**Product brief: prosthetic hand for people who have lost their fingers**

**Who and why**
- For adults who have lost the fingers and thumb of the left hand but keep part of the palm and a working wrist.
- A national health fund buys the hands through a yearly tender, and its clinics fit and repair them.
- The hand also carries the wearer's smartwatch, in reach of the other hand.

**What it must do**
- Pinch between thumb and index, and close the other fingers over an object: 4 N at a fingertip.
- Hold a phone of 151 x 72 x 8 mm and 0.15 kg.
- Take 25 N backward and 30 N sideways on a fingertip.
- Work all day away from a socket, for about 1,000 grips a day over three years.
- Be adjusted with the other hand alone.

**The wearer (reference fitting)**
- Wrist 58 x 41 mm. The residual palm widens to 67 mm and ends 52 mm past the wrist axis.
- Forearm about 165 mm round behind the wrist, and 200 mm round some 80 mm further up.
- The wrist bends 35° toward the palm and 10° back, with 3 N m at most.

**Limits**
- 400 g with the watch.
- 190 mm from wrist axis to fingertip.
- 130 mm of forearm covered.
- Watch: round, 39.5 mm across, 10.5 mm thick, lugs 20 mm apart. It comes out for charging.
- Sweat, rain and rinsing under a tap. Materials on the skin to ISO 10993.
- Clinics replace cords, fingers and linings with hand tools.

**Volume and cost**
- 200 a year, each made to measure.
- Works cost of 900 dollars at most. Tooling is written off within the year, because the next tender may go elsewhere.

**Maker**
- An orthopaedic workshop with machining, sheet metal, sewing, thermoforming, 3D printing and painting. Suppliers cover castings, mouldings, springs, electronics and standard hardware.

---

**What drives the fingers**

A fingertip has to press with 4 N. Its tip will curl as the knuckle bends, so the pad acts on the knuckle with an effective lever of about 88 mm. That is 0.35 N m a digit. Five geared motors of roughly 25 g and a 60 g battery would add 185 g to a structure of about 340 g. This breaks the 400 g limit, and they would need seals and a nightly charge. A shoulder harness is light, but hard to put on with one hand.

The wearer still has a wrist that gives 3 N m, so the wrist becomes the drive. Cords anchored on the forearm cross the back of the wrist about 27 mm above its axis. Bending toward the palm lengthens their way and pulls the digits shut. I use 8° back to 32° forward, inside what the wearer has. This draws 27 mm x 0.70 rad = 19 mm of a finger's cord. A finger takes 17 mm for its full 90°, so the stroke suffices without pulleys.

**Five digits that land at different times**

If all the cords were tied to one rigid bar, the first digit to land would stop the rest. A tree of balance levers would share the pull, but it needs depth under the watch. Instead each cord pulls through its own compression spring in a sliding joiner. The spring is of 0.9 mm stainless wire at 10.5 N/mm. It starts at 4 N and gives 2.9 mm; at 35 N its ferrule lands and the cord pulls solid.

Thumb and index touch 7° before the wrist's stop. Those 7° draw 3.2 mm of the index's cord. Flex and stretch take about 0.9 mm, so the spring gives 2.3 mm more and carries 28 N. At a friction of 0.1, the bends in the shell pass on 85% of it.

- On the 12 mm cord arm of the other fingers, the index would pinch with (28 x 0.85 x 12 - 21) / 88 = 3.0 N, which is too little.
- The index therefore has its cord exit further back and lower, with an arm of 17 mm at contact. This gives 4.4 N by the same sum, and I estimate 4.1 N after the remaining friction.

**A finger that survives a shove**

Each finger has a printed first segment, a tip and one stainless link. The link crosses from the palm side of the knuckle to the back of the middle joint, so one cord bends both joints.

Sideways, 30 N at the pad acts 79 mm from where the knuckle's tongue enters its pocket. There the tongue is 5 mm thick and 8 mm high: 2,370 N mm / 33.3 mm³ = 71 MPa. Printed nylon breaks at about 48 MPa, so the tongues are milled from aluminium 6061-T6, as are the forks at the middle joints.

Backward, 25 N on a straight finger puts 2.4 N m on the tongue's shoulder, including the link's share. The nylon face takes 330 N on 13 mm², or 25 MPa. With the finger bent, the cord holds instead: 25 x 88 / 11 = 200 N. The 0.8 mm polyethylene cord breaks at 700 N, or about 350 in a knot.

In each digit the cord is knotted in a hollow steel peg and wound three times round it. A screw locks the peg against a steel keeper. A clinic sets each cord's length with a hex key, and no screw crushes the cord.

**One hinge beside the wrist**

Two hinges would need a common axis on every made-to-measure wrist, and would add width on both sides. I use one, on the thumb side. The cords' 111 N (3 N m / 27 mm) acts some 34 mm from it and twists it with 3.8 N m.

At each full pull the arm's eye sees an estimated 123 MPa. Aluminium bears 147 repeatedly, and less in sweat, and a break could spill a hot cup or leave a sharp edge at the wrist. The arm is therefore bent from 4 mm plate of grade 2 titanium, which bears some 200 MPa repeatedly and which sweat does not attack. The milled aluminium stay has a 16 x 4 mm tang bonded into the shell. A 10 mm shoulder screw runs in a flanged, lined bush. A 4 mm pin in a notch of the arm ends the travel: 3,000 / 11.5 = 261 N, or 21 MPa in shear. Taking out the one pivot screw frees the hinge.

**Getting a wide palm into a narrow socket**

The palm is 67 mm wide and the wrist 58 mm, so a cup that fits is wider inside than at its mouth. Formed from sheet, it would lock onto its tool, and every wearer would need a new tool. I sinter it in PA12, 1.2 mm thick, from a scan of the cast. It is open toward the little finger, so that it slides through the shell's rear opening. Two ribs in the shell carry the wrist's torque, and four stainless 316 anchors keep the socket in. A spacer-fabric liner folds and comes out for washing.

**Watch, dial and joiner in 130 mm**

The cords take 16 mm behind the wrist axis to fan out, the joiner's track is 47 mm long, the watch 40 mm and the dial's ring 28 mm. In a row, with walls between them, they pass 130 mm, so the joiner runs under the watch.

The dial sets all the cords together. Its line passes round a pin on the joiner, which halves both travel and force. A click of 20° on a 4.5 mm winding radius moves the joiner 0.8 mm, and the whole 25 mm takes under two turns. The wearer turns the knob to tighten and lifts it to release, so a knock does not loosen the grip. The watch snaps between two printed clips.

**What 200 a year allows**

Twelve nylon pieces besides the shell and socket repeat from hand to hand. Even at 3,000 dollars a mould, they would add 180 dollars to each hand in the only year we can count on. All fourteen are therefore sintered in PA12. Printing also gives the shell its curved cord conduits, which need holes to blow the powder out. Bores that must fit are printed 0.6 mm small, then drilled or reamed.

Only the silicone covers for fingertips and thumb get moulds, because they need a soft, smooth skin. Links, washers and keepers are laser-cut, and pegs and the hinge screw are turned. The forearm socket is 2 mm ABS, bent hot over the limb's model.

**Bought parts and cord runs**

Pins, standard screws, inserts, the wrist bush, PTFE tube, ceramic eyelets, strap loops and the watch are bought. The cords leave one eyelet at the wrist and fan over the hand. They run in PTFE tubes with an eyelet at each mouth. There are no electric cables.

**Assembly and repair**

1. Build the digits on their tongues, and screw four into the knuckle bar.
2. Bond the stay into the shell, then fit bar and thumb, with the exit eyelets already in. Add tubes, entry eyelets, socket and liner.
3. Build the forearm: hinge arm, joiner with its cords and line, dial, plate, then cuff and straps.
4. Join the halves with the pivot screw, lead the cords through the hand, and set the pegs on the wearer.

A finger comes off with one screw once the four fingers' cords are freed and the bar is out. Joint pins drift out.

**Check against the brief**

- **Pinch, 4 N:** 4.1 N estimated, for about 2.6 N m at the wrist; to be tested. The thumb's cord is drawn only 2.2 mm in the last 7°; its push must be worked out, and its cord arm lengthened if short.
- **Closed fingers, 4 N:** one fingertip needs about 40 N on its cord; to be tested. All four at once get only about 2 N each from 3 N m. Question to the fund: is that enough when the fingers close together? More force would cost finger travel, as the wrist has no more to give.
- **Phone:** four pads give about 8 N against a weight of 1.5 N; to be tested.
- **25 N backward:** 25 MPa at the knuckle stop, and an estimated 30 MPa in the shell, against 48. This suits a shove; to be tested. Long leaning would need a wider stop, and the fund must say if it is meant. At 200 N a ferrule also marks the joiner's nylon, so it needs a steel seat.
- **30 N sideways:** the tongue holds (71 MPa; its aluminium yields at 240); the index link is in doubt and to be tested. Its bending has to be worked out first, and the link thickened if it yields.
- **Three years' grips:** the cord springs see about 660 MPa, a third of their wire's strength. The hinge arm's eye sees an estimated 123 MPa of the 200 or so that its titanium bears repeatedly; to be tested, with the dial's line, the pivot shim and the cords. The aluminium stay's tang sees 3,800 / 42.7 = 89 MPa of its 147, before sweat and notches; if it fails the test, it must be titanium too. The return springs' stress is not worked out yet, and has to be.
- **All day without a socket:** met; the hand uses no power.
- **Mass:** 365 g estimated with the watch, by adding up hand, digits and forearm. The titanium hinge arm is 24 g of this, 10 g more than in aluminium. The sum is under the limit by less than a tenth, so to be weighed.
- **Wrist to fingertip:** 173 of 190 mm; met.
- **Forearm covered:** 113 of 130 mm behind the wrist axis; met.
- **Limb:** the lined socket follows the reference sizes with no slack, 58 x 41 mm at the wrist and 52 mm deep; to be tested at the fitting. So is the lined cuff, drawn about 169 to 204 mm round for a forearm of 165 to 200; its straps draw it in. The socket clears the hinge arm by only about 1 mm, so a larger wrist needs its own shell and arm.
- **Wrist motion:** 32° of 35° and 8° of 10° used; met.
- **Watch:** its lugs, 20 mm apart, straddle clips 19.5 mm wide, and it pulls out; met. The clip's force is to be tested.
- **One-handed adjustment:** to be tested with wearers.
- **Water and sweat:** the hand drains, and the wrist bush has a stainless back, as one of tin-plated mild steel may rust at its edges; to be tested. The supplier of this bush has yet to be found.
- **Skin contact, ISO 10993:** to be tested.
- **Clinic repair:** met with keys and a drift; linings pull or peel out.
- **200 a year:** not shown. The processes need few tools, but the hours for four hands a week have to be worked out.
- **900 dollars:** not costed; parts, labour and cover moulds must be priced before release.

design.py (build123d, millimetres) builds the pieces and their assembly, and ends with product, the parts list, where each made piece names the folder of its shop programs. Its other words: bodies: what moves as one, the first standing still; joins: how the copies of a body hold; joints: a tree, each at 0 in the pose drawn; after: joints that move first; holds_by: the pair that keeps a setting, or hand, or load; loose: taken away before the rest moves; stops: copies that meet at the end of a range; loops: pins that close a linkage; couples: gears, screws, belts and cables; springs: their two ends; cables: drawn only; order: each copy with the way it comes from, and how far; show: about six seconds of the product at work; stands: false if it is held, hung or bolted down; mounted: what a wall, door or bench holds; in_place: wound, tied or threaded where it sits; yearly: how many are made in a year; spec: the ratings, loads, sizes and flows of such a product; turn: leaves its place by turning; tools: tool points with their payload. Part 1 of 3:

FILE: design.py
"""Cord-driven partial-hand prosthesis, left, with a docked smartwatch, holding a phone.

Bending the wrist draws five cords, which shut the digits against torsion springs: thumb and index
meet in a pinch, and the other fingers close over the palm. A link in each finger curls its tip.
Each cord hangs on a spring of its own, so a digit that has landed presses while the others go on.
A peg in each digit sets its cord's length, and a pull-to-release ratchet dial their common length.

Hand and digits: X toward the fingertips, Y toward the little finger, Z out of the back of the hand.
Forearm: X toward the elbow, Y toward the thumb, Z out of the plate. Both start on the wrist axis.
"""

import math
from collections import namedtuple
from functools import cache

from build123d import *


# ---- Pose and travel
WRIST_HEIGHT = 89.8
WRIST_SLANT, HAND_PITCH, HAND_SKEW, FOREARM_PITCH, FOREARM_SKEW = 29, 10, 6, 20, 5
# The wrist goes from 8 degrees back to 32 toward the palm. Thumb and index are set to touch 7 degrees
# before its closing stop, the other fingers to land on their own stops 3 before; the rest of the stroke
# goes into the cords' springs.
PINCH_LEAD, FIST_LEAD = 7, 3
WRIST_TRAVEL, KNUCKLE_TRAVEL, TIP_TRAVEL, THUMB_TRAVEL, PINCH_STROKE = 40, 90, 80, 60, 48
SHUT = 0.45  # the share of its stroke that the wrist has made to grip the phone
WRIST_BEND, KNUCKLE_BEND, TIP_BEND = SHUT * WRIST_TRAVEL, SHUT * KNUCKLE_TRAVEL, SHUT * TIP_TRAVEL
INDEX_BEND, THUMB_BEND = 36, 28

# ---- Fits
PLAY = 0.25  # a side, between printed faces that move
SNUG = 0.1  # a side, in printed pockets
MATE = 0.15  # a side, where one printed piece sits in another
PLATE_FLOAT = 0.4  # each way along the arm at the cuff plate's rear, as two long prints differ
PRESS, SLIP = 0.01, 0.03  # reamers: under an ISO 2338 m6 pin, and over it
BORE_STOCK = 0.6  # a bore that is drilled or reamed is printed so much smaller
PIN_D, PIN_L, LINK_PIN_D, TANG_PIN_L = 3, 14, 2, 10
CORD_D, LINE_D, CORD_BORE = 0.8, 1, 1.5  # braided UHMWPE, which breaks at 700 and 1000 N
SLEEVE_D, SLEEVE_HOLE, CONDUIT_D, WEB_T = 2.5, 3.1, 4.9, 1.6  # PTFE tube in a printed conduit
POWDER_HOLE, POWDER_SPOTS = 2, (0.23, 0.55)  # the conduits are blown clear through these
Eyelet = namedtuple("Eyelet", "bore d length flange_d flange_t")  # polished ceramic
EYELET, WRIST_EYELET = Eyelet(1.2, 2.7, 3, 4, 1), Eyelet(2.6, 4.5, 4, 6.2, 1.4)
STRETCH, BARB = 0.3, 0.25  # a side: a cover is moulded under its core, which has a ring
CLEARANCE = {2.5: 2.9, 3: 3.4, 6: 6.2}
SINK_D = 5.6  # for ISO 10642 M2.5

# ---- Digits
LONG, SHORT = 38, 31  # first segments from pin to pin
# Knuckle (x, y, z), its pitch and splay, first segment, and the tip's bend on the phone.
FINGERS = {
    "index": ((93.4, -32.2, 6.5), -1, 0, LONG, 32),
    "middle": ((93.6, -13.4, 6.5), -1, 1.5, LONG, 35),
    "ring": ((93.2, 5.6, 4.5), 1.5, 3, LONG, 39.3),
    "little": ((91.6, 23.2, 1), 1, 1, SHORT, 36.8),
}
FIST_FINGERS = ["middle", "ring", "little"]  # these pass the thumb
THUMB_PIVOT, THUMB_TURN, THUMB_OPEN = (36, -42, -34), 13, 88  # it faces the index
HEAD_R, TONGUE_R, TONGUE_W, FORK_W, LINK_SLOT = 6.2, 5.1, 5, 6, 1.8
SHOULDER_X, SHOULDER_Z, NECK_Z = 1.5, 8.6, 7.8  # the tongue's stop for the straight finger
NECK_X, BAR_FACE, TAIL_END, TAIL_H = -6, -10.5, -23, 8
TAIL_SCREW_X, TAIL_SCREW_Z = -17, 6.5
SLOT_CENTRE, SLOT_R = (2, -9.7), 10  # the sawn slot in the tongue
FORK_SLOT_X, FORK_SLOT_Z = -0.3, 5.2
TANG_END, TANG_H, TANG_PIN_X = 17, 6, 13.5
CRANK_A, CRANK_B, CRANK_LEAN = 3.9, 4.3, 12  # link pins from knuckle and middle joint
LINK_T, LINK_W, LINK_EYE_R, CHANNEL_H = 1.5, 2.3, 1.9, 5
HEEL_R, NOSE_R, ROOF_BACK = 7.5, 6.8, 2.2
SCOOP_AT, SCOOP_R, SCOOP_LEAN, SCOOP_Y = 0.6, 1.05, 24, 6.1  # place and radius as shares of the length
# Where the cord enters a digit (x, z), and how steeply it rises from there to its clamp
CORD_EYES = {"index": (18, -7, 0), "thumb": (10.5, -10, 32)}
CORD_EYES |= dict.fromkeys(FIST_FINGERS, (11, -7.8, 0))
CLAMP_RUN, CLAMP_D, CLAMP_SEAT, CLAMP_FROM, CLAMP_TO = 8.5, 5.7, 5.9, -5.5, 2.6
WAIST_D, WAIST_Z, CLAMP_WRAPS, CLAMP_BORE, CLAMP_BORE_Z = 4.6, (-3, 1.1), 3, 1.2, -2.35
CLAMP_THREAD_L, CLAMP_KEY, CLAMP_KEY_DEPTH, CLAMP_SCREW_L = 4.3, 2.5, 2.2, 5
KEEPER_T, KEEPER_W, KEEPER_TAIL, KEEPER_HOLE = 1.5, 6, 6.5, 3.2
COIL_R, COIL_WIRE, COIL_PITCH, COIL_TURNS, COIL_Y = 5, 0.5, 0.55, 4, 4.25
FRONT_LEG, REAR_LEG, LEG_DROP, COIL_PRELOAD = 8, 14, 30, 70
POCKET_R, POCKET_Y, HUB_R, WINDOW_X, LEG_SLIT = 5.8, 5.9, 4.2, -2.5, 1
COVER_FROM, COVER_WALL, BARB_X = 9, 1, (16, 17.5)

# Rows of a lofted body: x, y0, y1, z0, z1, fullness (2 is an ellipse).
FIRST_ROWS = [  # x as a share of the length from pin to pin
    (-0.27, -7.5, 7.5, -8, 8.4, 5),
    (0.03, -7.5, 7.5, -9, 8.7, 5),
    (0.33, -6.8, 6.8, -9.9, 7.4, 4.2),
    (0.64, -5.9, 5.9, -9.8, 6.6, 4.2),
    (0.92, -7.4, 7.4, -7, 7.4, 3.8),
    (1.24, -6.9, 6.9, -6.9, 7, 3.8),
]
TIP_ROWS = [
    (4, -7, 7, -6.8, 6.9, 3.2),
    (10, -7, 7, -7, 6.8, 3),
    (17, -6.8, 6.8, -7.2, 6.6, 2.8),
    (24, -6.9, 6.9, -7.8, 6, 2.6),
    (30, -6.8, 6.8, -10, 3.4, 2.4),
    (35, -6.2, 6.2, -11.4, 0.4, 2.3),
]
TIP_DOME, TIP_DROOP = 6, -1.8
TIP_CORE_D, TIP_CORE_L, TIP_CORE_DIP = 5.8, 18, 16
THUMB_COVER_FROM, THUMB_BARB_X, THUMB_CORE = 12, (27, 28.5), (22, 44)
THUMB_DOME, THUMB_DROOP = 7, -0.5
THUMB_ROWS = [  # an edge that the fingers press against it seats in the crook beyond its ball
    (-9, -8.2, 8.2, -8, 8, 4.5),
    (1, -8.7, 8.7, -9.8, 8.7, 4.5),
    (11, -9, 9, -13.4, 8.3, 3.6),
    (14.5, -9, 9, -12.7, 8.1, 3.4),
    (22, -8.5, 8.5, -7.6, 8, 3.1),
    (32, -8.5, 8.5, -7.8, 8.3, 2.8),
    (42, -8.7, 8.7, -8.8, 7.4, 2.6),
    (49.4, -8.2, 8.2, -9, 5.6, 2.4),
]
THUMB_ROOT_ROWS = [  # the part of the shell that carries the thumb
    (-33, -11, -0.5, -21, 13, 2.4),
    (-24, -15, 5.2, -16, 17, 2.2),
    (-17, -14.5, 7.5, -12.8, 15.5, 2.3),
    (-10, -11.6, 8.2, -11.2, 12.6, 3),
    (-3, -9.6, 8, -10, 11, 4),
]

# ---- Hand. Further columns: depth of the valleys, slope across, height of the thumb's ball and of the palm's.
SKIN_ROWS = [
    (0, -42.3, 31.4, -24.5, 27, 2.7, 0, 0, 0, 0),
    (12, -43, 32.2, -25.2, 28.5, 2.7, 0, 0, 1, 0.9),
    (23, -44.6, 33.5, -25, 28.8, 2.7, 0, 0, 4.2, 1.1),
    (35, -47.2, 36, -22.5, 27.6, 2.7, 0.1, 0.01, 5.5, 1.4),
    (46, -48.8, 37.4, -16.6, 26, 2.8, 0.7, 0.01, 5, 4.5),
    (58, -49.2, 37.6, -11.8, 23.8, 3, 2, 0.04, 2, 8),
    (70, -48.2, 37, -11.2, 21.4, 3.4, 3.4, 0.07, 0, 3.5),
    (81, -46.5, 35.6, -10.6, 19.6, 3.8, 4, 0.08, 0, 0),
    (93, -44, 34.2, -10.2, 16.5, 4, 3, 0.08, 0, 0),
]
ROOM_ROWS = [
    (-2, -37.4, 30.2, -23, 25, 2.6, 0, 0, 0, 0),
    (12, -37.2, 30.4, -23.4, 26.7, 2.6, 0, 0, 1, 0.9),
    (23, -41.4, 31.6, -23.1, 27, 2.7, 0, 0, 4.2, 1.1),
    (35, -45.2, 34.2, -20.6, 25.8, 2.7, 0.1, 0.01, 5, 1.4),
    (46, -46.9, 35.6, -14.5, 24.1, 2.8, 0.7, 0.01, 4.5, 4.7),
    (58, -47.4, 35.8, -9.9, 21.9, 3, 2, 0.04, 1.8, 8),
    (65, -46.8, 35.5, -9.4, 20.4, 3.2, 2.9, 0.06, 0.5, 5.4),
]
BAR_REAR, MOUTH_W, MOUTH_H, MOUTH_R, MOUTH_DROP = 67, 20, 19, 6, 0.7
BAR_POCKET_L, BAR_POCKET_DROP, END_POCKET, END_POCKET_IN = 11, 5, (12, 3.8), 3.8
CHIN_POCKET, CHIN_POCKET_AT, CHIN_POCKET_SLANT, POCKET_REACH = (32, 4.4), (-6, -8.6), -7, 7
RIDGE_POCKET, RIDGE_POCKET_X = (6.5, 3.2), (69, 79)  # half axes, and from where to where
VALLEYS, VALLEY_W, HAND_MIDDLE = (-23.5, -3.4, 15.8), 5.2, -5
BALL_ANGLE, BALL_SPREAD = 230, 26  # where the thumb's ball stands on a section
PALM_ANGLE, PALM_SPREAD = 280, 45  # the palm's ball lies under the last three fingertips
# The scalloped front edge, from the thumb side: valley and crest in turn.
SCALLOPS = [(86.5, -42.5), (90.8, -32.5), (88.8, -23.5), (91.4, -13.5), (88.8, -3.4)]
SCALLOPS += [(90.8, 6), (87.3, 15.8), (89, 23.3), (86.5, 30.8)]
REAR_EDGE = [(20.3, 45), (16.2, 22), (11, 12.8), (1, 9.2)]  # x and z, down to the ear's neck
STUB_X, CHIN_X, HOOD_X = 5.5, 80, 92.5
BAR_SCREW_X, BAR_SCREW_Z, BAR_SCREW_WALL, BAR_SCREW_WELL = 77, (6.5, 0.5), 1.8, 7.5
BAR_RIM_D, BAR_RIM_H = 10.5, 5.8  # the raised rim round the screw on the index side
# Each cord's eyelet at the rear edge and its heading; the lead and trail of the conduit's curve, and
# the straight at its end
CONDUITS = {
    "index": ((17.5, -10.6, 24.2), -18, 42, 24, 5),
    "middle": ((17.5, -6.2, 24.2), -8, 41, 17, 15),
    "ring": ((17.5, -1.8, 24.2), 3, 42, 17, 14.5),
    "little": ((17.5, 2.6, 24.2), 14, 47, 20, 13),
    "thumb": ((16.5, -28.6, 19), -28, 17, 21, 9),
}
ENTRY_DIP, COMB_L, EXIT_Z, EXIT_DIP = 7, 5, -7.6, 4
INDEX_EXIT, INDEX_DIP = (80, -32.2, -9.2), 8  # under the shell's chin, for a long arm
SOCKET_WALL, LINER_WALL, PADDING_T, SOCKET_DOME, SOCKET_DROOP = 1.2, 2, 2, 12, -3
LINER_DEPTH = SOCKET_WALL - 0.25  # the liner is so much too large
LINER_FROM = 15  # behind this the perforated band lies on the skin
# Socket, liner and shell are made for each wearer, to the scan of the limb's cast. These rows are the socket's
# outside for a wrist of 58 x 41 and a residual palm that widens to 67
SOCKET_ROWS = [
    (-7, -29.1, 31.9, -22.2, 21.4, 2.6),
    (10, -31.2, 29.6, -21.6, 21.3, 2.6),
    (19, -35.4, 31.8, -20.2, 20.8, 2.6),
    (31, -36.6, 34.2, -18.4, 19.2, 2.6),
    (43, -37.4, 35.8, -16.6, 15, 2.6),
]
TRIM_Z, TRIM_SLANT = -4, 45  # below this the mouth slants forward, clear of the wrist's crease
# On the little finger's side the socket is open, and the liner lies on the shell's own wall. So the socket
# passes the shell's narrower rear opening, sliding along the stay's sheath
SIDE_CUT_X, SIDE_CUT_Y, SIDE_CUT_R, SIDE_CUT_LEAN = 10, 21.5, 10, 12
VENT_D, VENT_ROWS, VENTS_ROUND, VENT_MARGIN = 1, range(-5, 14, 3), 48, 2.5  # mouth only
# Two ribs cradle the socket and bear the wrist's torque.
RIBS, RIB_T = [(19.5, 14), (39, 20)], 1.3  # x, and the y at which each ends
ANCHOR_SPOTS = [(x, angle) for x in (21, 32) for angle in (256, 280)]  # where the socket is flattest
ANCHOR_D, ANCHOR_HEAD, ANCHOR_HEAD_T, ANCHOR_L, ANCHOR_FLOAT = 6.5, 9.8, 0.6, 3.7, 0.25
ANCHOR_FLATS, ANCHOR_FLATS_L, ANCHOR_HOLE, ANCHOR_SINK, ANCHOR_SEAT = 4.8, 2, 6.8, 10.2, 1.1
PAD_D, SOCKET_WASHER, SOCKET_SCREW_Z = 11.5, (7, 3.2, 0.5), 4.8  # ISO 7089 M3

# ---- Wrist hinge: X toward the hand, Y toward its back, and Z along the axis toward the thumb side
ARM_IN, ARM_T, ARM_W, ARM_R, ARM_EYE_R, ARM_HEEL = 31.5, 4, 17, 15, 8.5, 13.5
WASHER_T, WASHER_D, EAR_D, SHIM_T, END_FLOAT = 0.8, 16, 18, 0.5, 0.2
BUSH_BORE, BUSH_D, BUSH_L, BUSH_FLANGE, BUSH_T, BUSH_LEAD = 10, 12, 7, 18, 1, 0.6  # ISO 3547 flanged bush
ARM_OUT = ARM_IN + ARM_T
WASHER_OUT = ARM_OUT + WASHER_T
EAR_IN, EAR_OUT = WASHER_OUT + BUSH_T, WASHER_OUT + BUSH_L
PIVOT_SHOULDER, PIVOT_HEAD_D, PIVOT_HEAD_T = BUSH_L + SHIM_T + END_FLOAT, 15, 1.2
PIVOT_TOP = WASHER_OUT + PIVOT_SHOULDER + PIVOT_HEAD_T
PIVOT_M, PIVOT_PITCH, PIVOT_THREAD, RELIEF_D, RELIEF_W = 6, 1, ARM_T + WASHER_T, 4.7, 1.5
PIVOT_KEY, PIVOT_KEY_DEPTH, CHIP_ROOM = 5, 4, 1
NUT_AF, NUT_T, NUT_D, NUT_L, NUT_POCKET, NUT_CORNER = 10, 1, 8, ARM_T - 0.1, 10.4, 1.1
STAY_W, STAY_T, STAY_STEP_X, STAY_NECK_X, STAY_END, STAY_FILLET = 16, 4.5, 12, 17, 37, 1
STAY_TANG, STAY_WALL = (35.8, 39.8), 2.2  # the tang's two faces, and the shell's wall round it
STOP_R, STOP_ANGLE, STOP_LOBE_R, STOP_PIN_D, STOP_PIN_L = 11.5, -105, 5, 4, 10

# ---- Forearm
PLATE_T, PLATE_TOP, PLATE_CREST_X, PLATE_R_ACROSS, PLATE_R_ALONG = 2, 41, 58, 42, 340
PLATE_OUTLINE = [(-6.5, 0), (-3.5, 10), (8, 18.5), (28, 23.8), (52, 27.3), (74, 29.1)]
PLATE_OUTLINE += [(95, 25.3), (108, 13.5), (112, 0)]
WATCH_X, WATCH_D, WATCH_H, SEAT_Z, SEAT_D = 46.5, 39.5, 10.5, 37, 38
LUG_GAP, LUG_W, LUG_REACH, LUG_BAR_Y, LUG_BAR_Z = 20, 3, 23, 21, 3.8  # 20 mm watch lugs
LUG_HOLE, HORN_R, HORN_WALL, HORN_LEDGE = 0.9, 25.5, 1.8, 5.1
# Radius and height of a horn's lip, which laps the case by 0.5 and lets it go at about 11 N
HORN_LIP = [(20.4, 9.8), (19.6, 9.8), (19.1, 8.8), (19.5, 7.6), (19.9, 6)]
DIAL_X, KNOB_D, KNOB_TOP, KNOB_BAR, KNOB_TURN, WELL_D, WELL_LIP = 84.5, 18, 41.4, (3, 2), -30, 23, 0.6
KNOB_DISH, NAIL_GROOVE = (15, 0.4), (0.7, 1)  # diameter and depth; depth and height
KEY_W, KEY_REACH, RING_FLANGE_D, RING_Z, RING_RIM, RING_TOP = 3.6, 13.3, 28, 31.6, 35.6, 37.6
TEETH, TEETH_Z, TOOTH_H, TOOTH_LAND, TOOTH_RUN, DIAL_LIFT = 18, 33.3, 1.4, 0.5, 2.3, 1.8
WELL_FLOOR, SPOOL_Z, SPOOL_TOP, SPOOL_D, CROWN_D = 27.2, 27.5, 36.2, 16.5, WELL_D - 2 * PLATE_FLOAT
DRUM_D, DRUM_Z, KNOT_X, KNOT_W, KNOT_Z = 8, (28.4, 31.4), 4.6, 3.5, 32.5
SPIGOT_D, SPIGOT_TOP, KNOB_PIN_Y, KNOB_PIN_Z, KNOB_PIN_L = 13, 39.7, 6, 38, 12
POST_D, POST_HEAD_D, POST_TOP, POST_THREAD, TAP_ROOM, POST_BOSS_D = 5, 7.8, 39.4, 5.5, 1.5, 11
SPRING_BORE, SPRING_SEAT, SPRING_TOP = 6.9, 32.2, SPOOL_TOP + DIAL_LIFT
DIAL_SPRING = {"wire": 0.6, "outer": 6.5, "active_coils": 3, "free_length": 8.2}
NYLON_PRESS = 0.05  # reamed nylon is so much under a steel pin that it grips
LINE_Z, LINE_WAY, EYE_X, EYE_Z, FAN_H = 30, 11, -7, 29.3, 2.4
# Each cord's spring gives 10.5 N a mm: 4 N at rest, and 35 N when its ferrule lands
CORD_SPRING = {"wire": 0.9, "outer": 4.9, "active_coils": 8.5, "free_length": 14.7}
CORD_SPRING_L, CORD_GIVE, FERRULE_D, FERRULE_HEAD_T, FERRULE_BORE = 14.3, 2.9, 2.9, 1, 1.6
JOINER_X, JOINER_L, JOINER_W, JOINER_Z, JOINER_BEVEL = 26.5, 22, 31.2, (-3.4, 2.6), 2.6
JOINER_WALL, TROUGH_W, TROUGH_PITCH, CORD_KNOT = 2.2, 5.2, 6, 2.8
JOINER_LUG_W, JOINER_PIN_X, JOINER_PIN_L = 8, 23.6, 6
FERRULE_X = JOINER_WALL + CORD_SPRING_L + FERRULE_HEAD_T
PAY_OUT, TAKE_UP = 10, 15  # the joiner's travel, which slackens or shuts the grip
TRACK = JOINER_X - PAY_OUT, JOINER_X + JOINER_L + TAKE_UP
LINE_END_X, LINE_Y = 71.5, (PIN_D + LINE_D) / 2  # the line's fixed end
WIND = math.pi * (DRUM_D + LINE_D) / 360 / 2  # the joiner's travel per degree of the dial
FOOT_Z, FOOT_FRONT, FOOT_REAR, FOOT_END, FOOT_CORNER = 23.5, -1.5, 15.5, -17.5, 8.5
ARM_SCREWS, NOSE_SCREWS, NOSE_BOSS_Z = [(11, -13.5), (11, 13.5)], [(3, -7.5), (3, 7.5)], 29.5
SPINE_W, SPINE_END, TUNNEL_W, TUNNEL_X, BINDING_ROOM = 26, 107.5, 39, (13, 66), 0.7
PLATE_SCREWS, PLATE_BOSS_D, PLATE_BOSS_Z = [(102, -6), (102, 6)], 7, 30
PLATE_BOSS_SEAT, PLATE_SCREW_WELL = PLATE_BOSS_D + 2 * PLAY, 5.4
CUFF_SCREWS, CUFF_BOSS_D = [(x, y) for x in (30, 65) for y in (-6, 6)], 7.5
CUFF_FROM, CUFF_TO, CUFF_TOP, CUFF_R, CUFF_T, CUFF_WRAP = 20, 111, 25, 27, 3, 170
# The cuff widens toward the elbow: the flats between its round corners are wedges of these angles.
CUFF_FLAT, TOP_FAN, SIDE_FAN = 10, 5, 9  # the top flat's width at the wrist
SPLINT_T, SPLINT_X, SPLINT_L, SPLINT_WRAP = 2, 61.5, 72, 105
SPLINT_SLOT_W, SPLINT_SLOT_X, SPLINT_SLOT_ARC = 10, (-20, 0, 20), (20, 70)  # in each shoulder
SPLINT_TOP = CUFF_TOP - CUFF_T
BINDING_W, BINDING_T = 7, 1.2
STRAP_W, STRAP_T, STRAP_ROOT, STRAP_RISE, STRAP_END, TAB_WRAP = 20, 1, 150, 115, 30, 24
STRAPS = [(37, 1), (65, 1), (88, -1)]  # x, and the side on which it closes: 1 is the little finger's
HOOK_AT, HOOK_WRAP = 63, 48
LOOP_BAR, LOOP_SPAN = 2, 7

# ---- Phone
PHONE_L, PHONE_W, PHONE_T = 151, 72, 8
PHONE_AT, PHONE_TURN = (86.3, -21.6, -47.5), (-14, 2.5, 195.5)

# ---- Frames
SIDES = (-1, 1)
ACROSS = Rot(-90, 0, 0)  # turns Z onto Y
ALONG = Rot(0, 90, 0)  # turns Z onto X
WRIST = Location(Plane.XZ) * Pos(0, WRIST_HEIGHT, 0) * Rot(0, 0, 180 - WRIST_SLANT)
HAND = WRIST * Rot(0, -HAND_PITCH, HAND_SKEW)
FOREARM = WRIST * Rot(0, -FOREARM_PITCH, 180 - FOREARM_SKEW)
HAND_HINGE = Rot(0, 0, -HAND_SKEW) * Rot(90, 0, 0)  # X forward, Y up, Z along the wrist axis
ARM_HINGE = Rot(0, 0, 180 + FOREARM_SKEW) * Rot(90, 0, 0)
KNUCKLES = {n: Pos(*f[0]) * Rot(0, 0, f[2]) * Rot(0, f[1], 0) for n, f in FINGERS.items()}
KNUCKLES["thumb"] = Pos(*THUMB_PIVOT) * Rot(0, 0, THUMB_TURN) * Rot(0, THUMB_OPEN, 0) * Rot(X=180)
DIGITS = list(KNUCKLES)
TRAVEL = {n: KNUCKLE_TRAVEL if n in FINGERS else THUMB_TRAVEL for n in DIGITS}
STROKE = TRAVEL | {"index": PINCH_STROKE, "thumb": PINCH_STROKE}
BEND = dict.fromkeys(DIGITS, KNUCKLE_BEND) | {"index": INDEX_BEND, "thumb": THUMB_BEND}
BASE = {n: HAND * KNUCKLES[n] for n in DIGITS}
FIRST = {n: BASE[n] * Rot(0, BEND[n], 0) for n in DIGITS}
TIP = {n: FIRST[n] * Pos(f[3], 0, 0) * Rot(0, f[4], 0) for n, f in FINGERS.items()}
CORD_WAYS = {n: Pos(x, 0, z) * Rot(0, -rise, 0) for n, (x, z, rise) in CORD_EYES.items()}
CLAMPS = {n: Pos((CORD_WAYS[n] * Pos(CLAMP_RUN, 0, (WAIST_D + CORD_D) / 2)).position) * ACROSS for n in DIGITS}
ENTRIES = {n: Pos(*c[0]) * Rot(Z=c[1]) * Rot(Y=90 + ENTRY_DIP) for n, c in CONDUITS.items()}  # Z inward
EXITS = {n: KNUCKLES[n] * Pos(BAR_FACE, 0, EXIT_Z) * Rot(Y=EXIT_DIP - 90) for n in DIGITS}
EXITS["index"] = Pos(*INDEX_EXIT) * Rot(Y=INDEX_DIP - 90)
EYE = Pos(EYE_X, 0, EYE_Z) * ALONG
TRIM = Pos(SOCKET_ROWS[0][0], 0, TRIM_Z) * Rot(Y=-90 - TRIM_SLANT)  # Z toward what is cut away
SIDE_CUT = Pos(SIDE_CUT_X, SIDE_CUT_Y) * Rot(Y=SIDE_CUT_LEAN)
KNOB_PINS = [Pos(-KNOB_PIN_L / 2, side * KNOB_PIN_Y, KNOB_PIN_Z) * ALONG for side in SIDES]
HINGE = FOREARM * ARM_HINGE
DIAL = FOREARM * Pos(DIAL_X, 0, 0)
WATCH = FOREARM * Pos(WATCH_X, 0, SEAT_Z)
PHONE = HAND * Pos(*PHONE_AT) * Rot(*PHONE_TURN)


# ---- Geometry that several pieces share
def polar(r, angle):
    return r * math.cos(math.radians(angle)), r * math.sin(math.radians(angle))


def at(frame, x=0, y=0, z=0):
    return (frame * Pos(x, y, z)).position


def way(frame, x=0, y=0, z=0):
    return at(frame, x, y, z) - at(frame)


def side_on(point):
    """The place of a pin that crosses a digit at (x, z)."""
    return Pos(point[0], 0, point[1]) * ACROSS


PIN_A = polar(CRANK_A, CRANK_LEAN - 90 - KNUCKLE_TRAVEL / 2)
PIN_B = polar(CRANK_B, CRANK_LEAN + 90 + TIP_TRAVEL / 2)
STOP_PIN = polar(STOP_R, STOP_ANGLE + FOREARM_PITCH - HAND_PITCH)  # on the hand's stay
TROUGHS = {n: (k - 2) * TROUGH_PITCH for k, n in enumerate([*reversed(FINGERS), "thumb"])}


def block(x0, x1, y0, y1, z0, z1, mode=Mode.ADD):
    with Locations((x0, y0, z0)):
        Box(x1 - x0, y1 - y0, z1 - z0, align=Align.MIN, mode=mode)


def slot(x0, x1, width, z0, z1):
    block(x0, x1, -width / 2, width / 2, z0, z1, Mode.SUBTRACT)


def rod(d, z0, z1, mode=Mode.ADD):
    with Locations((0, 0, (z0 + z1) / 2)):
        Cylinder(d / 2, abs(z1 - z0), mode=mode)


def bore(d, z0, z1):
    rod(d, z0, z1, Mode.SUBTRACT)


def oblong(d, each_way, z0, z1):
    """A bore that is drawn out along X."""
    slot(-each_way, each_way, d, z0, z1)
    with GridLocations(2 * each_way, 0, 2, 1):
        bore(d, z0, z1)


def countersink(d0, z0, d1, z1):
    with Locations((0, 0, (z0 + z1) / 2)):
        Cone(d0 / 2, d1 / 2, z1 - z0, mode=Mode.SUBTRACT)


def hexagon(across_flats, z0, z1, mode=Mode.SUBTRACT):
    corners = [(*polar(across_flats / math.sqrt(3), 60 * k), z0) for k in range(6)]
    add(Solid.extrude(Face(Wire.make_polygon(corners)), (0, 0, z1 - z0)), mode=mode)


def section_point(row, angle):
    x, y0, y1, z0, z1, n, valley, slope, ball, palm = (*row, 0, 0, 0, 0)[:10]
    c, s = polar(1, angle)
    r = (abs(c) ** n + abs(s) ** n) ** (-1 / n)
    y, z = (y0 + y1 + (y1 - y0) * r * c) / 2, (z0 + z1 + (z1 - z0) * r * s) / 2
    z -= valley * max(r * s, 0) * sum(math.exp(-(((y - v) / VALLEY_W) ** 2)) for v in VALLEYS)
    z -= slope * (y - HAND_MIDDLE) + palm * math.exp(-(((angle % 360 - PALM_ANGLE) / PALM_SPREAD) ** 4))
    dy, dz = polar(ball * math.exp(-(((angle % 360 - BALL_ANGLE) / BALL_SPREAD) ** 2)), BALL_ANGLE)
    return Vector(x, y + dy, z + dz)


def section(row, points):
    spots = [section_point(row, 285 + 360 * k / points) for k in range(points)]
    return Wire([Edge.make_spline(spots, periodic=True, parameters=list(range(points + 1)))])


def evened(rows, count):
    """Rows at even steps, on curves that pass through the given ones and never overshoot them."""
    pairs = list(zip(rows, rows[1:]))
    steps = [math.hypot(b[0] - a[0], max(abs(b[i] - a[i]) for i in range(1, 5))) for a, b in pairs]
    rates = [[(v - u) / h for u, v in zip(a, b)] for (a, b), h in zip(pairs, steps)]
    slopes = [rates[0]]
    for before, after in zip(rates, rates[1:]):
        slopes.append([2 * p * q / (p + q) if p * q > 0 else 0 for p, q in zip(before, after)])
    slopes.append(rates[-1])
    out = []
    for i in range(count):
        run, k = i * sum(steps) / (count - 1), 0
        while k < len(steps) - 1 and run > steps[k]:
            run, k = run - steps[k], k + 1
        t, columns = run / steps[k], zip(rows[k], rows[k + 1], slopes[k], slopes[k + 1])
        ease, bow = t * t * (3 - 2 * t), run * (1 - t)
        out.append([a + (b - a) * ease + bow * ((1 - t) * p - t * q) for a, b, p, q in columns])
    return out


def body(rows, count=16, points=24):
    return Solid.make_loft([section(row, points) for row in evened(rows, count)])


def inset(row, wall):
    return (row[0], row[1] + wall, row[2] - wall, row[3] + wall, row[4] - wall, *row[5:])


def domed(rows, wall, depth, droop=0):
    """The rows less a wall, closed by a dome beyond the last one."""
    rows = [inset(row, wall) for row in rows]
    x, y0, y1, z0, z1, n = rows[-1]
    for angle in (20, 40, 55, 70, 82):
        size, rise = polar(1, angle)
        y, z = (y0 + y1) / 2, (z0 + z1) / 2 + droop * rise
        wide, high = size * (y1 - y0) / 2, size * (z1 - z0) / 2
        rows.append((x + (depth - wall) * rise, y - wide, y + wide, z - high, z + high, n))
    return rows


@cache
def tip_body(wall):
    return body(domed(TIP_ROWS, wall, TIP_DOME, TIP_DROOP), 24)


@cache
def thumb_body(wall):
    return body(domed(THUMB_ROWS, wall, THUMB_DOME, THUMB_DROOP), 36)


def cover_core(shape, barb_x):
    """What a cover is stretched over, with the ring that keeps it on."""
    with BuildPart() as core:
        add(shape(COVER_WALL - BARB))
        block(*barb_x, -12, 12, -12, 12, Mode.INTERSECT)
        add(shape(COVER_WALL))
    return core.part


@cache
def stump_rows(wall):
    flange = (SOCKET_ROWS[0][0] - 3, *SOCKET_ROWS[0][1:])  # trimmed off at the mouth
    return evened(domed([flange, *SOCKET_ROWS[1:]], wall, SOCKET_DOME, SOCKET_DROOP), 200)


@cache
def stump(wall):
    return body(stump_rows(wall), 24)


def on_socket(x, angle):
    """A place on the hand socket's outside, with Z along its normal."""
    rows = stump_rows(0)
    k = min(range(len(rows)), key=lambda i: abs(rows[i][0] - x))
    along = section_point(rows[k + 1], angle) - section_point(rows[k - 1], angle)
    around = section_point(rows[k], angle + 1) - section_point(rows[k], angle - 1)
    return Plane(section_point(rows[k], angle), along, around.cross(along)).location


def side_cut():
    """Opens the hand socket toward the little finger."""
    with BuildSketch(Plane(SIDE_CUT), mode=Mode.PRIVATE) as outline:
        RectangleRounded(70, 40, SIDE_CUT_R, align=Align.MIN)
    return outline.sketch


def from_side_cut(place):
    spot = at(SIDE_CUT.inverse() * place)
    return math.hypot(max(SIDE_CUT_R - spot.X, 0), max(SIDE_CUT_R - spot.Y, 0)) - SIDE_CUT_R


ANCHORS = [on_socket(*spot) for spot in ANCHOR_SPOTS]
VENTS = [
    on_socket(x, (k + row % 2 / 2) * 360 / VENTS_ROUND)
    for row, x in enumerate(VENT_ROWS)
    for k in range(VENTS_ROUND)
]
VENTS = [vent for vent in VENTS if min(-at(TRIM.inverse() * vent).Z, from_side_cut(vent)) > VENT_MARGIN]
BAR_SCREWS = [
    Pos(BAR_SCREW_X, FINGERS["index"][0][1] - MOUTH_W / 2 + MATE, BAR_SCREW_Z[0]) * Rot(90, 0, 0),
    Pos(BAR_SCREW_X, FINGERS["little"][0][1] + MOUTH_W / 2 - MATE, BAR_SCREW_Z[1]) * ACROSS,
]


def cord_path(digit, short=0):
    """From the entry eyelet over the socket to the exit eyelet, and so much short of both mouths."""
    start, end, (lead, trail, straight) = ENTRIES[digit], EXITS[digit], CONDUITS[digit][2:]
    poles = at(start, z=COMB_L), at(start, z=COMB_L + lead), at(end, z=straight + trail), at(end, z=straight)
    first, last = Edge.make_line(at(start, z=short), poles[0]), Edge.make_line(poles[-1], at(end, z=short))
    return Wire([first, Edge.make_bezier(*poles), last])


def along_cord(digit, short, outer, inner=0):
    path = cord_path(digit, short)
    with BuildPart() as tube:
        with BuildSketch(Plane(path @ 0, z_dir=path % 0)):
            Circle(outer / 2)
            if inner:
                Circle(inner / 2, mode=Mode.SUBTRACT)
        sweep(path=path)
    return tube.part


def conduit_web(digit):
    """Hangs a conduit's curve from the shell's back; the thumb's as far as where it dives."""
    curve = cord_path(digit).edges().sort_by(SortBy.LENGTH)[-1].trim(0, 1 if digit in FINGERS else 0.6)
    return Solid.extrude(Face.extrude(Pos(Y=-WEB_T / 2) * curve, (0, WEB_T, 0)), (0, 0, 40))


def powder_holes(digit):
    """Places on a conduit's axis, with Z toward the socket."""
    path, middle = cord_path(digit), Vector(SOCKET_ROWS[-1][0], 0, 0)
    spots = [(path @ share, path % share) for share in POWDER_SPOTS]
    return [Plane(spot, ahead, ahead.cross(middle - spot).cross(ahead)).location for spot, ahead in spots]


def knuckle_seat():
    """What a knuckle needs of its carrier: tongue pocket, screw hole and spring slots."""
    slot(TAIL_END, 0, TONGUE_W + 2 * SNUG, -TAIL_H / 2 - SNUG, TAIL_H / 2)
    slot(BAR_FACE - 0.5, 0, TONGUE_W + 0.8, -TAIL_H / 2 - 0.5, TAIL_H / 2 + 0.5)  # lead-in
    roof = COIL_R + COIL_WIRE / 2
    leg_room = POCKET_Y + PLAY - TONGUE_W / 2
    with Locations(*[(0, side * (TONGUE_W + leg_room) / 2) for side in SIDES]):
        slot(-REAR_LEG - 0.5, 0, leg_room, TAIL_H / 2 - SNUG, roof)  # the legs bear on these roofs
    with Locations((TAIL_SCREW_X, 0, TAIL_SCREW_Z)):
        bore(CLEARANCE[2.5], -TAIL_SCREW_Z, 0)
        countersink(2.5, -1.55, 5.8, 0.1)
        bore(5.8, 0.1, 20)


# ---- Digits
def make_knuckle_tongue():
    """Carries a digit; its shoulder and its underside are the knuckle's two stops."""
    tail = TAIL_H / 2
    with BuildPart() as tongue:
        with BuildSketch(Plane.XZ) as outline:
            chin, root = polar(TONGUE_R, -50), (SHOULDER_X, math.sqrt(TONGUE_R**2 - SHOULDER_X**2))
            over = [(SHOULDER_X, SHOULDER_Z), (NECK_X, NECK_Z), (BAR_FACE + 1, tail), (TAIL_END, tail)]
            under = [(TAIL_END, -tail), (BAR_FACE + 0.5, -tail), (NECK_X - 1, -HEAD_R), (0, -HEAD_R)]
            with BuildLine():
                Polyline(root, *over, *under, chin)
                ThreePointArc(chin, (TONGUE_R, 0), root)
            make_face()
            fillet(outline.vertices().filter_by_position(Axis.X, BAR_FACE, NECK_X), 2)
            chamfer(outline.vertices().group_by(Axis.X)[0], 0.6)
            face = outline.vertices().filter_by_position(Axis.X, SHOULDER_X - 0.1, SHOULDER_X + 0.1)
            fillet(face.sort_by(Axis.Y)[0], 1.1)
        extrude(amount=TONGUE_W / 2, both=True)
        with Locations(ACROSS):
            Hole((PIN_D - PRESS) / 2)
        with Locations(side_on(PIN_A)):
            Hole((LINK_PIN_D - PRESS) / 2)
        with Locations(side_on(SLOT_CENTRE)):
            Cylinder(SLOT_R, LINK_SLOT, mode=Mode.SUBTRACT)
        with Locations((TAIL_SCREW_X, 0)):
            Hole(2.5 / 2)
    return tongue.part


def make_tip_fork():
    with BuildPart() as fork:
        with BuildSketch(Plane.XZ) as outline:
            Rectangle(TANG_END, TANG_H, align=(Align.MIN, Align.CENTER))
            chamfer(outline.vertices().group_by(Axis.X)[-1], 0.6)
            Circle(HEAD_R)
            fillet(outline.vertices().filter_by_position(Axis.X, 1, HEAD_R), 2.2)
        extrude(amount=FORK_W / 2, both=True)
        with Locations(ACROSS):
            Hole((PIN_D - PRESS) / 2)
        with Locations(side_on(PIN_B)):
            Hole((LINK_PIN_D - PRESS) / 2)
        with Locations(side_on((TANG_PIN_X, 0))):
            Hole((LINK_PIN_D + SLIP) / 2)
        with BuildSketch(Plane.YZ.offset(FORK_SLOT_X)):
            with Locations((0, FORK_SLOT_Z - HEAD_R)):
                SlotOverall(2 * HEAD_R, LINK_SLOT, rotation=90)
        extrude(amount=-HEAD_R, mode=Mode.SUBTRACT)
    return fork.part


def link_ends(finger):
    return at(BASE[finger] * side_on(PIN_A)), at(TIP[finger] * side_on(PIN_B))


def link_length(finger):
    a, b = link_ends(finger)
    return round((b - a).length, 2)


def link(finger):
    """Crosses the first segment from the tongue's palm side to the fork's back."""
    length = link_length(finger)
    with BuildPart() as bar:
        with BuildSketch() as outline:
            Rectangle(length, LINK_W, align=(Align.MIN, Align.CENTER))
            with Locations((0, 0), (length, 0)):
                Circle(LINK_EYE_R)
            fillet([v for v in outline.vertices() if abs(abs(v.Y) - LINK_W / 2) < 0.01], 1.5)
            with Locations((0, 0), (length, 0)):
                Circle((LINK_PIN_D + SLIP) / 2, mode=Mode.SUBTRACT)
        extrude(amount=LINK_T)
    return bar.part


def make_index_link():
    return link("index")


def make_middle_link():
    return link("middle")


def make_ring_link():
    return link("ring")


def make_little_link():
    return link("little")


def leg_drop(digit):
    """The slant of the slit for the springs' front legs; all four fingers take the same spring."""
    return LEG_DROP + (KNUCKLE_BEND - BEND[digit] if digit in FINGERS else 0)


def knuckle_room(digit, stock):
    """All that is left out of a digit's root: tongue slot, spring pockets, cord way, clamp seat."""
    width, roof, cord_way = TONGUE_W + 2 * PLAY, COIL_R + COIL_WIRE / 2, CORD_WAYS[digit]
    with BuildPart() as room:
        with BuildSketch(Plane.XZ):  # the round heel
            Rectangle(24, 24, align=(Align.MAX, Align.CENTER))
            with Locations((SHOULDER_X, 0)):
                Rectangle(SHOULDER_X, 24, align=(Align.MAX, Align.CENTER))
            with Locations((SHOULDER_X, -0.6)):
                Circle(HEEL_R + SHOULDER_X + 0.1, mode=Mode.SUBTRACT)
        extrude(amount=12, both=True)
        sides = Plane.XZ.offset(width / 2), Plane.XZ.offset(-POCKET_Y)
        with BuildSketch(*sides):  # spring pockets, open behind their hubs
            Circle(POCKET_R)
            with Locations((WINDOW_X, 0)):
                Rectangle(12, 24, align=(Align.MAX, Align.CENTER))
            Circle(HUB_R, mode=Mode.SUBTRACT)
        extrude(amount=POCKET_Y - width / 2)
        with Locations(Rot(0, leg_drop(digit), 0)):  # the front legs bear on this slit's roof
            block(0, FRONT_LEG + 0.5, -POCKET_Y, POCKET_Y, roof - LEG_SLIT, roof)
        with BuildSketch(Plane.XZ):  # the slit's floor runs out level with the pin, in a square edge
            throat = (roof - LEG_SLIT) / math.sin(math.radians(leg_drop(digit)))
            Polygon((COIL_R, 0), (throat, 0), (COIL_R, COIL_R / 2), align=None)
        extrude(amount=POCKET_Y, both=True)
        with BuildSketch(Plane.XZ):  # the tongue's slot, with both stop faces
            Circle(TONGUE_R + 0.4)
            turn = Rot(Z=TRAVEL[digit] - 90)
            shut = [at(turn, *corner) for corner in ((HEAD_R, -14), (HEAD_R, 0.8), (4, 3.7))]
            straight = [(SHOULDER_X + 1, 4.8), (SHOULDER_X, 5.7), (SHOULDER_X, 12)]
            Polygon((-12, -14), *shut, *straight, (-12, 12), align=None)
        extrude(amount=width / 2, both=True)
        block(0, at(cord_way).X, -1, 1, -15, at(cord_way).Z + 1.2)
        with Locations(cord_way * ALONG):
            rod(CORD_BORE, -1, CLAMP_RUN)
        with Locations(CLAMPS[digit]):  # the peg's seat; its window and its keeper's slit open to the palm
            rod(CLAMP_SEAT - stock, -12, 12)
            half = KEEPER_W / 2 + MATE
            block(-half - 1, WAIST_D / 2 + CORD_D + PLAY, -WAIST_D, 14, *WAIST_Z)
            block(-half, half, -KEEPER_TAIL - PLAY, 14, CLAMP_TO - MATE, CLAMP_TO + KEEPER_T + MATE)
        with Locations(ACROSS):
            rod(PIN_D + SLIP - stock, -12, 12)
    return room.part

def first_segment(finger, stock):
    length = FINGERS[finger][3]
    with BuildPart() as segment:
        add(body([(row[0] * length, *row[1:]) for row in FIRST_ROWS]))
        for side in SIDES:  # scooped flanks leave an hourglass on its back
            flank = Rot(X=side * SCOOP_LEAN) * Pos(SCOOP_AT * length, side * (SCOOP_Y + SCOOP_R * length))
            with Locations(flank):
                Cylinder(SCOOP_R * length, 24, mode=Mode.SUBTRACT)
        add(knuckle_room(finger, stock), mode=Mode.SUBTRACT)
        with BuildSketch(Plane.XZ):  # the round nose
            with Locations((length, 0)):
                Polygon((0, 0), (-3, -12), (12, -12), (12, 12), (-3, 12), align=None)
                flanks = [polar(NOSE_R, -70), (0, 0), polar(NOSE_R, 65), (-5, 9.8), (-5, -9)]
                Polygon(*flanks, align=None, mode=Mode.SUBTRACT)
                Circle(NOSE_R, mode=Mode.SUBTRACT)
        extrude(amount=12, both=True, mode=Mode.SUBTRACT)
        with BuildSketch(Plane.XZ):  # the fork's slot
            with Locations((length, 0)):
                Circle(HEAD_R + 0.4)
                back = [(-ROOF_BACK, 12), (-ROOF_BACK, 0), (-4.5, 0), (-4.5, -12)]
                Polygon(*back, (12, -12), (12, 12), align=None)
        extrude(amount=FORK_W / 2 + PLAY, both=True, mode=Mode.SUBTRACT)
        slope = math.degrees(math.asin((CRANK_A + CRANK_B) / length)) - 1
        with Locations(Pos(length / 2, 0, 0.2) * Rot(0, -slope, 0)):
            slot(3 - length / 2, length / 2 - 3, LINK_T + 1, -CHANNEL_H / 2, CHANNEL_H / 2)
        with Locations(side_on((length, 0))):
            Hole((PIN_D + SLIP - stock) / 2)
        with BuildSketch(Plane.XZ):  # the link pin is pressed in and drifted out through here
            turn = CRANK_LEAN + TIP_TRAVEL / 2 - TIP_BEND
            with Locations(Pos(length, 0) * Rot(Z=turn) * Pos(0, CRANK_B)):
                SlotCenterToCenter(0.8, LINK_PIN_D + 0.3)
        extrude(amount=12, both=True, mode=Mode.SUBTRACT)
    return segment.part


def make_index_segment(stock=0):
    return first_segment("index", stock)


def make_long_segment(stock=0):
    return first_segment("middle", stock)


def make_short_segment(stock=0):
    return first_segment("little", stock)


def make_tip_segment():
    with BuildPart() as tip:
        add(tip_body(0))
        split(bisect_by=Plane.YZ.offset(COVER_FROM), keep=Keep.BOTTOM)
        add(cover_core(tip_body, BARB_X))
        with BuildSketch(Plane.XZ):  # room for the first segment's nose
            Circle(NOSE_R + 0.6)
            Polygon((0, 0), (0, -12), (NOSE_R + 1.6, -12), (NOSE_R + 0.6, 0), align=None)
        extrude(amount=12, both=True, mode=Mode.SUBTRACT)
        slot(0, TANG_END, FORK_W + 2 * SNUG, -TANG_H / 2 - SNUG, TANG_H / 2 + SNUG)
        slot(0, NOSE_R + 0.8, FORK_W + 0.8, -TANG_H / 2 - 0.5, TANG_H / 2 + 0.5)  # lead-in
        with Locations(Pos(TANG_END, 0) * Rot(Y=90 + TIP_CORE_DIP)):
            bore(TIP_CORE_D, -1, TIP_CORE_L)
        with Locations(side_on((TANG_PIN_X, 0))):
            Hole(LINK_PIN_D / 2 + SNUG)
    return tip.part


def cover(shape, start):
    with BuildPart() as skin:
        add(shape(0))
        split(bisect_by=Plane.YZ.offset(start))
        add(shape(COVER_WALL + STRETCH), mode=Mode.SUBTRACT)
    return skin.part


def make_fingertip_cover():
    return cover(tip_body, COVER_FROM)


def make_thumb_cover():
    """Covers pad, crook and ball; its rim is rolled back to set the cord."""
    return cover(thumb_body, THUMB_COVER_FROM)


def make_thumb(stock=0):
    start, end = THUMB_CORE
    with BuildPart() as thumb:
        add(thumb_body(0))
        split(bisect_by=Plane.YZ.offset(THUMB_COVER_FROM), keep=Keep.BOTTOM)
        add(cover_core(thumb_body, THUMB_BARB_X))
        add(knuckle_room("thumb", stock), mode=Mode.SUBTRACT)
        with BuildSketch(Plane.YZ.offset(start)):  # cored out, and open to the tongue's slot
            SlotOverall(11.5, 9)
        extrude(amount=end - start, mode=Mode.SUBTRACT)
        block(0, start + 1, -TONGUE_W / 2, 1.7, 0, 4.4, Mode.SUBTRACT)
    return thumb.part


def coil_wrap(bend):
    return 360 * COIL_TURNS + LEG_DROP + bend


@cache
def spring_path(bend):
    """Rear leg, coil round the knuckle and front leg; shutting the digit winds it tighter."""
    height = COIL_PITCH * coil_wrap(bend) / 360
    coil = Plane((0, -height / 2, 0), (0, 0, 1), (0, 1, 0)) * Edge.make_helix(COIL_PITCH, height, COIL_R)
    rear = Edge.make_line(coil @ 0 - (coil % 0) * REAR_LEG, coil @ 0)
    front = Edge.make_line(coil @ 1, coil @ 1 + (coil % 1) * FRONT_LEG)
    return Wire([rear, coil, front])


def return_spring(bend):
    path = spring_path(bend)
    with BuildPart() as spring:
        with BuildSketch(Plane(path @ 0, z_dir=path % 0)):
            Circle(COIL_WIRE / 2)
        sweep(path=path)
    return spring.part


def make_finger_spring():
    return return_spring(KNUCKLE_BEND)


def make_thumb_spring():
    return return_spring(THUMB_BEND)


def make_cord_clamp():
    """A hollow peg. The cord is knotted inside it and wound on its waist with a key; no screw touches it."""
    with BuildPart() as clamp:
        rod(CLAMP_D, CLAMP_FROM, WAIST_Z[0])
        rod(WAIST_D, *WAIST_Z)
        rod(CLAMP_D, WAIST_Z[1], CLAMP_TO)
        chamfer([clamp.edges().sort_by(Axis.Z)[end] for end in (0, -1)], 0.3)
        Hole(CLAMP_KEY / 2)
        bore(3, CLAMP_TO - CLAMP_THREAD_L, CLAMP_TO)
        hexagon(CLAMP_KEY, CLAMP_FROM, CLAMP_FROM + CLAMP_KEY_DEPTH)
        with Locations(Pos(Z=CLAMP_BORE_Z) * ACROSS):
            bore(CLAMP_BORE, 0, CLAMP_D)
    return clamp.part


def make_clamp_keeper():
    """Its tail lies in the digit's slit, and the clamp's screw locks the peg against it, steel on steel."""
    with BuildPart() as keeper:
        with BuildSketch():
            with Locations((0, KEEPER_W / 2)):
                RectangleRounded(KEEPER_W, KEEPER_W / 2 + KEEPER_TAIL, 0.8, align=(Align.CENTER, Align.MAX))
            Circle(KEEPER_HOLE / 2, mode=Mode.SUBTRACT)
        extrude(amount=KEEPER_T)
    return keeper.part


# ---- Hand
def mouth(play):
    """The shell's front opening, which the knuckle bar fills."""
    with BuildSketch(Plane.YZ.offset(BAR_REAR)) as outline:
        with Locations(*[(y, z - MOUTH_DROP) for (_, y, z), *_ in FINGERS.values()]):
            RectangleRounded(MOUTH_W - 2 * play, MOUTH_H - 2 * play, MOUTH_R - play)
    return outline.sketch


def bar_pockets():
    """Between the fingers, in the knuckle bar and the wall behind it."""
    with BuildSketch(Plane.YZ.offset(BAR_REAR), mode=Mode.PRIVATE) as pockets:
        knuckles = [at(KNUCKLES[finger]) for finger in FINGERS]
        middles = [(a + b) / 2 for a, b in zip(knuckles, knuckles[1:])]
        with Locations(*[(middle.Y, middle.Z - 3.3) for middle in middles]):
            RectangleRounded(9.5, 14, 2.5)
    return pockets.sketch


def make_hand_shell():
    with BuildPart() as bed:  # the socket rests on its saddles, and has play in the ribs
        add(Pos(Z=SNUG) * stump(-MATE))
        split(bisect_by=Plane.ZX.offset(SIDE_CUT_Y), keep=Keep.BOTTOM)
    with BuildPart() as room:
        add(body(ROOM_ROWS, 18, 72))
        with Locations(KNUCKLES["thumb"]):
            add(body([inset(row, 3) for row in evened(THUMB_ROOT_ROWS, 12)[1:5]]))
        with Locations(*ANCHORS):
            bore(PAD_D, -1.5, 20)  # saddles for the socket
        for x, end in RIBS:
            block(x, x + RIB_T, -60, end, -40, 40, Mode.SUBTRACT)
        with Locations(HAND_HINGE):  # the stay's sheath, which the ribs tie to back and palm
            slot(STAY_STEP_X + 2, STAY_END + 7, STAY_W + 2 * STAY_WALL, STAY_TANG[0] - STAY_WALL, 60)
        add(bed.part)
        for digit in DIGITS:
            add(conduit_web(digit), mode=Mode.SUBTRACT)
        for first, last in (("index", "little"), ("thumb", "thumb")):  # combs carry the conduits' mouths
            (x, y0, z), y1 = at(ENTRIES[first]), at(ENTRIES[last]).Y
            block(x + 1.5, x + COMB_L + 1, y0 - 4, y1 + 2, z - 1, z + 10, Mode.SUBTRACT)
        with Locations(KNUCKLES["thumb"]):
            slot(TAIL_END - 2, 0, 10, EXIT_Z - 3, TAIL_SCREW_Z + 1)  # backs the thumb's tongue
    with BuildPart() as root:
        add(body(THUMB_ROOT_ROWS))
        with BuildSketch(Plane.XZ):  # leaves a hood over the thumb's heel
            with BuildLine():
                hood = [(BAR_FACE, -20), (BAR_FACE, SHOULDER_Z + 0.7), (0, SHOULDER_Z + 0.7)]
                FilletPolyline(*hood, radius=3)
                Polyline(hood[-1], (0, -20), hood[0])
            make_face()
        extrude(amount=20, both=True, mode=Mode.SUBTRACT)
    with BuildPart() as rim:
        rod(BAR_RIM_D, 1, BAR_RIM_H)
        fillet(rim.edges().sort_by(Axis.Z)[-1], 0.8)
    with BuildPart() as shell:
        add(body(SKIN_ROWS, 22, 96))
        with BuildSketch(Plane.XZ):  # rear edge, the ear's neck, and the hood over the knuckles
            with BuildLine():
                over, under = REAR_EDGE, [(0.8 * x, -z) for x, z in REAR_EDGE]
                for edge in (over, under):
                    Line(*edge[:2])
                    ThreePointArc(*edge[1:])
                Line(over[-1], under[-1])
                Polyline(under[0], (CHIN_X, -45), (CHIN_X, -7))
                ThreePointArc((CHIN_X, -7), (CHIN_X + 3.4, 3), (HOOD_X, 10))
                Polyline((HOOD_X, 10), (HOOD_X, 45), over[0])
            make_face()
        extrude(amount=60, both=True, mode=Mode.INTERSECT)
        with BuildSketch():
            with BuildLine():
                for k in range(0, len(SCALLOPS) - 1, 2):
                    ThreePointArc(*SCALLOPS[k : k + 3])
                corners = [(77, 40), (STUB_X, 40), (STUB_X, 0), (0, 0), (0, -60), (66, -60)]
                Polyline(SCALLOPS[-1], *corners, SCALLOPS[0])
            make_face()
        extrude(amount=50, both=True, mode=Mode.INTERSECT)
        add(KNUCKLES["thumb"] * root.part)
        add(room.part, mode=Mode.SUBTRACT)
        for digit in DIGITS:
            add(along_cord(digit, EYELET.flange_t, CONDUIT_D))
        with Locations(*ENTRIES.values(), EXITS["index"], EXITS["thumb"]):
            bore(EYELET.flange_d + 2 * MATE, -4, EYELET.flange_t)
        for digit in DIGITS:
            add(along_cord(digit, 0, SLEEVE_HOLE), mode=Mode.SUBTRACT)
        with Locations(*[place for digit in DIGITS for place in powder_holes(digit)]):
            bore(POWDER_HOLE, 0, CONDUIT_D / 2 + PLAY)
        with BuildPart(mode=Mode.SUBTRACT):  # the mouth, and pockets that lighten the walls round it
            extrude(mouth(0), 30)
            extrude(bar_pockets(), -3)
            with BuildSketch(Plane.YZ.offset(BAR_REAR)):
                with Locations(CHIN_POCKET_AT):
                    SlotOverall(*CHIN_POCKET, rotation=CHIN_POCKET_SLANT)
            extrude(amount=POCKET_REACH, both=True)
            with BuildSketch(Plane.YZ.offset(RIDGE_POCKET_X[0])):
                with Locations(*[(y, z - MOUTH_DROP + MOUTH_H / 2) for (_, y, z), *_ in FINGERS.values()]):
                    Ellipse(*RIDGE_POCKET)
            extrude(amount=RIDGE_POCKET_X[1] - RIDGE_POCKET_X[0])
        with Locations(HAND_HINGE):  # the stay slides in from behind, between two cheeks
            slot(0, STAY_END + MATE, STAY_W + 2 * MATE, STAY_TANG[0] - MATE, STAY_TANG[1] + MATE)
            slot(0, STAY_NECK_X + STAY_FILLET, STAY_W + 2 * MATE, EAR_IN, PIVOT_TOP)
            slot(0, EAR_D / 2 + STAY_FILLET, 60, ARM_IN - 1, PIVOT_TOP)  # room for its hub and the arm's eye
            block(0, ARM_HEEL, -30, 0, ARM_IN - 1, PIVOT_TOP, Mode.SUBTRACT)  # and for the arm's heel
        with Locations(KNUCKLES["thumb"]):
            knuckle_seat()
        with Locations(*ANCHORS):
            half, top = ANCHOR_D / 2 + ANCHOR_FLOAT, ANCHOR_L - ANCHOR_HEAD_T - ANCHOR_SEAT + PLAY
            slot(-half, half, ANCHOR_FLATS + 2 * ANCHOR_FLOAT, -1, top)  # holds the anchor by its flats
            bore(2 * half, -1, PLAY)  # and clears its shoulders
            bore(3 + 2 * ANCHOR_FLOAT, 0, SOCKET_SCREW_Z)
            bore(SOCKET_WASHER[0] + 2 * ANCHOR_FLOAT, SOCKET_SCREW_Z - SOCKET_WASHER[2], 20)
        with Locations(BAR_SCREWS[0]):
            add(rim.part)
        with Locations(*BAR_SCREWS):
            bore(CLEARANCE[3], -1, BAR_SCREW_WALL)
            bore(BAR_SCREW_WELL, BAR_SCREW_WALL, 10)
    return shell.part


def make_knuckle_bar():
    """Closes the shell's mouth and carries the four fingers."""
    with BuildPart() as bar:
        extrude(mouth(MATE), 17)
        with BuildSketch():  # lead-in at both ends
            with Locations(*[(BAR_REAR, at(screw).Y) for screw in BAR_SCREWS]):
                RegularPolygon(1, 4)
        extrude(amount=20, both=True, mode=Mode.SUBTRACT)
        for finger in FINGERS:
            with Locations(KNUCKLES[finger]):
                slot(BAR_FACE, 0, 22, -20, 20)
                knuckle_seat()
        for finger in FIST_FINGERS:  # eyelet's seat, sleeve's hole and its funnel
            depth = at(EXITS[finger]).X - BAR_REAR
            with Locations(EXITS[finger]):
                slot(-5, EYELET.flange_d, EYELET.flange_d + 2 * MATE, -2, EYELET.flange_t)
                bore(SLEEVE_HOLE, 0, depth)
                countersink(SLEEVE_HOLE, depth - 2, SLEEVE_HOLE + 1.4, depth + 0.4)
        for drop in (0, BAR_POCKET_DROP):  # the pockets' walls run straight out through the underside
            extrude(Pos(Z=-drop) * bar_pockets(), BAR_POCKET_L, mode=Mode.SUBTRACT)
        with BuildSketch(Plane.YZ.offset(BAR_REAR)):  # a pocket behind each insert
            ends = [at(screw, z=-END_POCKET_IN) for screw in BAR_SCREWS]
            with Locations(*[(end.Y, end.Z - MOUTH_DROP / 2) for end in ends]):
                SlotOverall(*END_POCKET, rotation=90)
        extrude(amount=6, mode=Mode.SUBTRACT)
        with Locations(*BAR_SCREWS):
            bore(4, -5.3, 1)
    return bar.part


def make_hand_socket():
    with BuildPart() as socket:
        add(stump(0))
        split(bisect_by=Plane.YZ.offset(SOCKET_ROWS[0][0]))
        add(stump(SOCKET_WALL), mode=Mode.SUBTRACT)
        split(bisect_by=Plane(TRIM), keep=Keep.BOTTOM)
        extrude(side_cut(), 40, both=True, mode=Mode.SUBTRACT)
        with Locations(*ANCHORS):
            bore(ANCHOR_HOLE, -3, 1)
            bore(ANCHOR_SINK, -3, -ANCHOR_SEAT)
        with Locations(*VENTS):
            bore(VENT_D, -3, 1)
    return socket.part


def make_socket_anchor():
    """A sleeve nut whose wide flat head lies under the liner. Its barrel fills the socket's hole."""
    with BuildPart() as anchor:
        rod(ANCHOR_HEAD, 0, ANCHOR_HEAD_T)
        rod(ANCHOR_D, ANCHOR_HEAD_T, ANCHOR_L)
        chamfer([anchor.edges().sort_by(Axis.Z)[end] for end in (0, -1)], 0.3)
        with GridLocations(0, ANCHOR_FLATS + 2, 1, 2):
            slot(-ANCHOR_D, ANCHOR_D, 2, ANCHOR_L - ANCHOR_FLATS_L, ANCHOR_L)
        Hole(3 / 2)
    return anchor.part


def make_hand_liner():
    """An unbroken cup of cloth round the residual palm. It is folded to pass the socket's mouth."""
    with BuildPart() as liner:
        add(stump(LINER_DEPTH))
        split(bisect_by=Plane.YZ.offset(LINER_FROM))
        add(stump(LINER_DEPTH + LINER_WALL), mode=Mode.SUBTRACT)
    return liner.part


def sleeve(digit):
    return along_cord(digit, EYELET.length, SLEEVE_D, CORD_BORE)
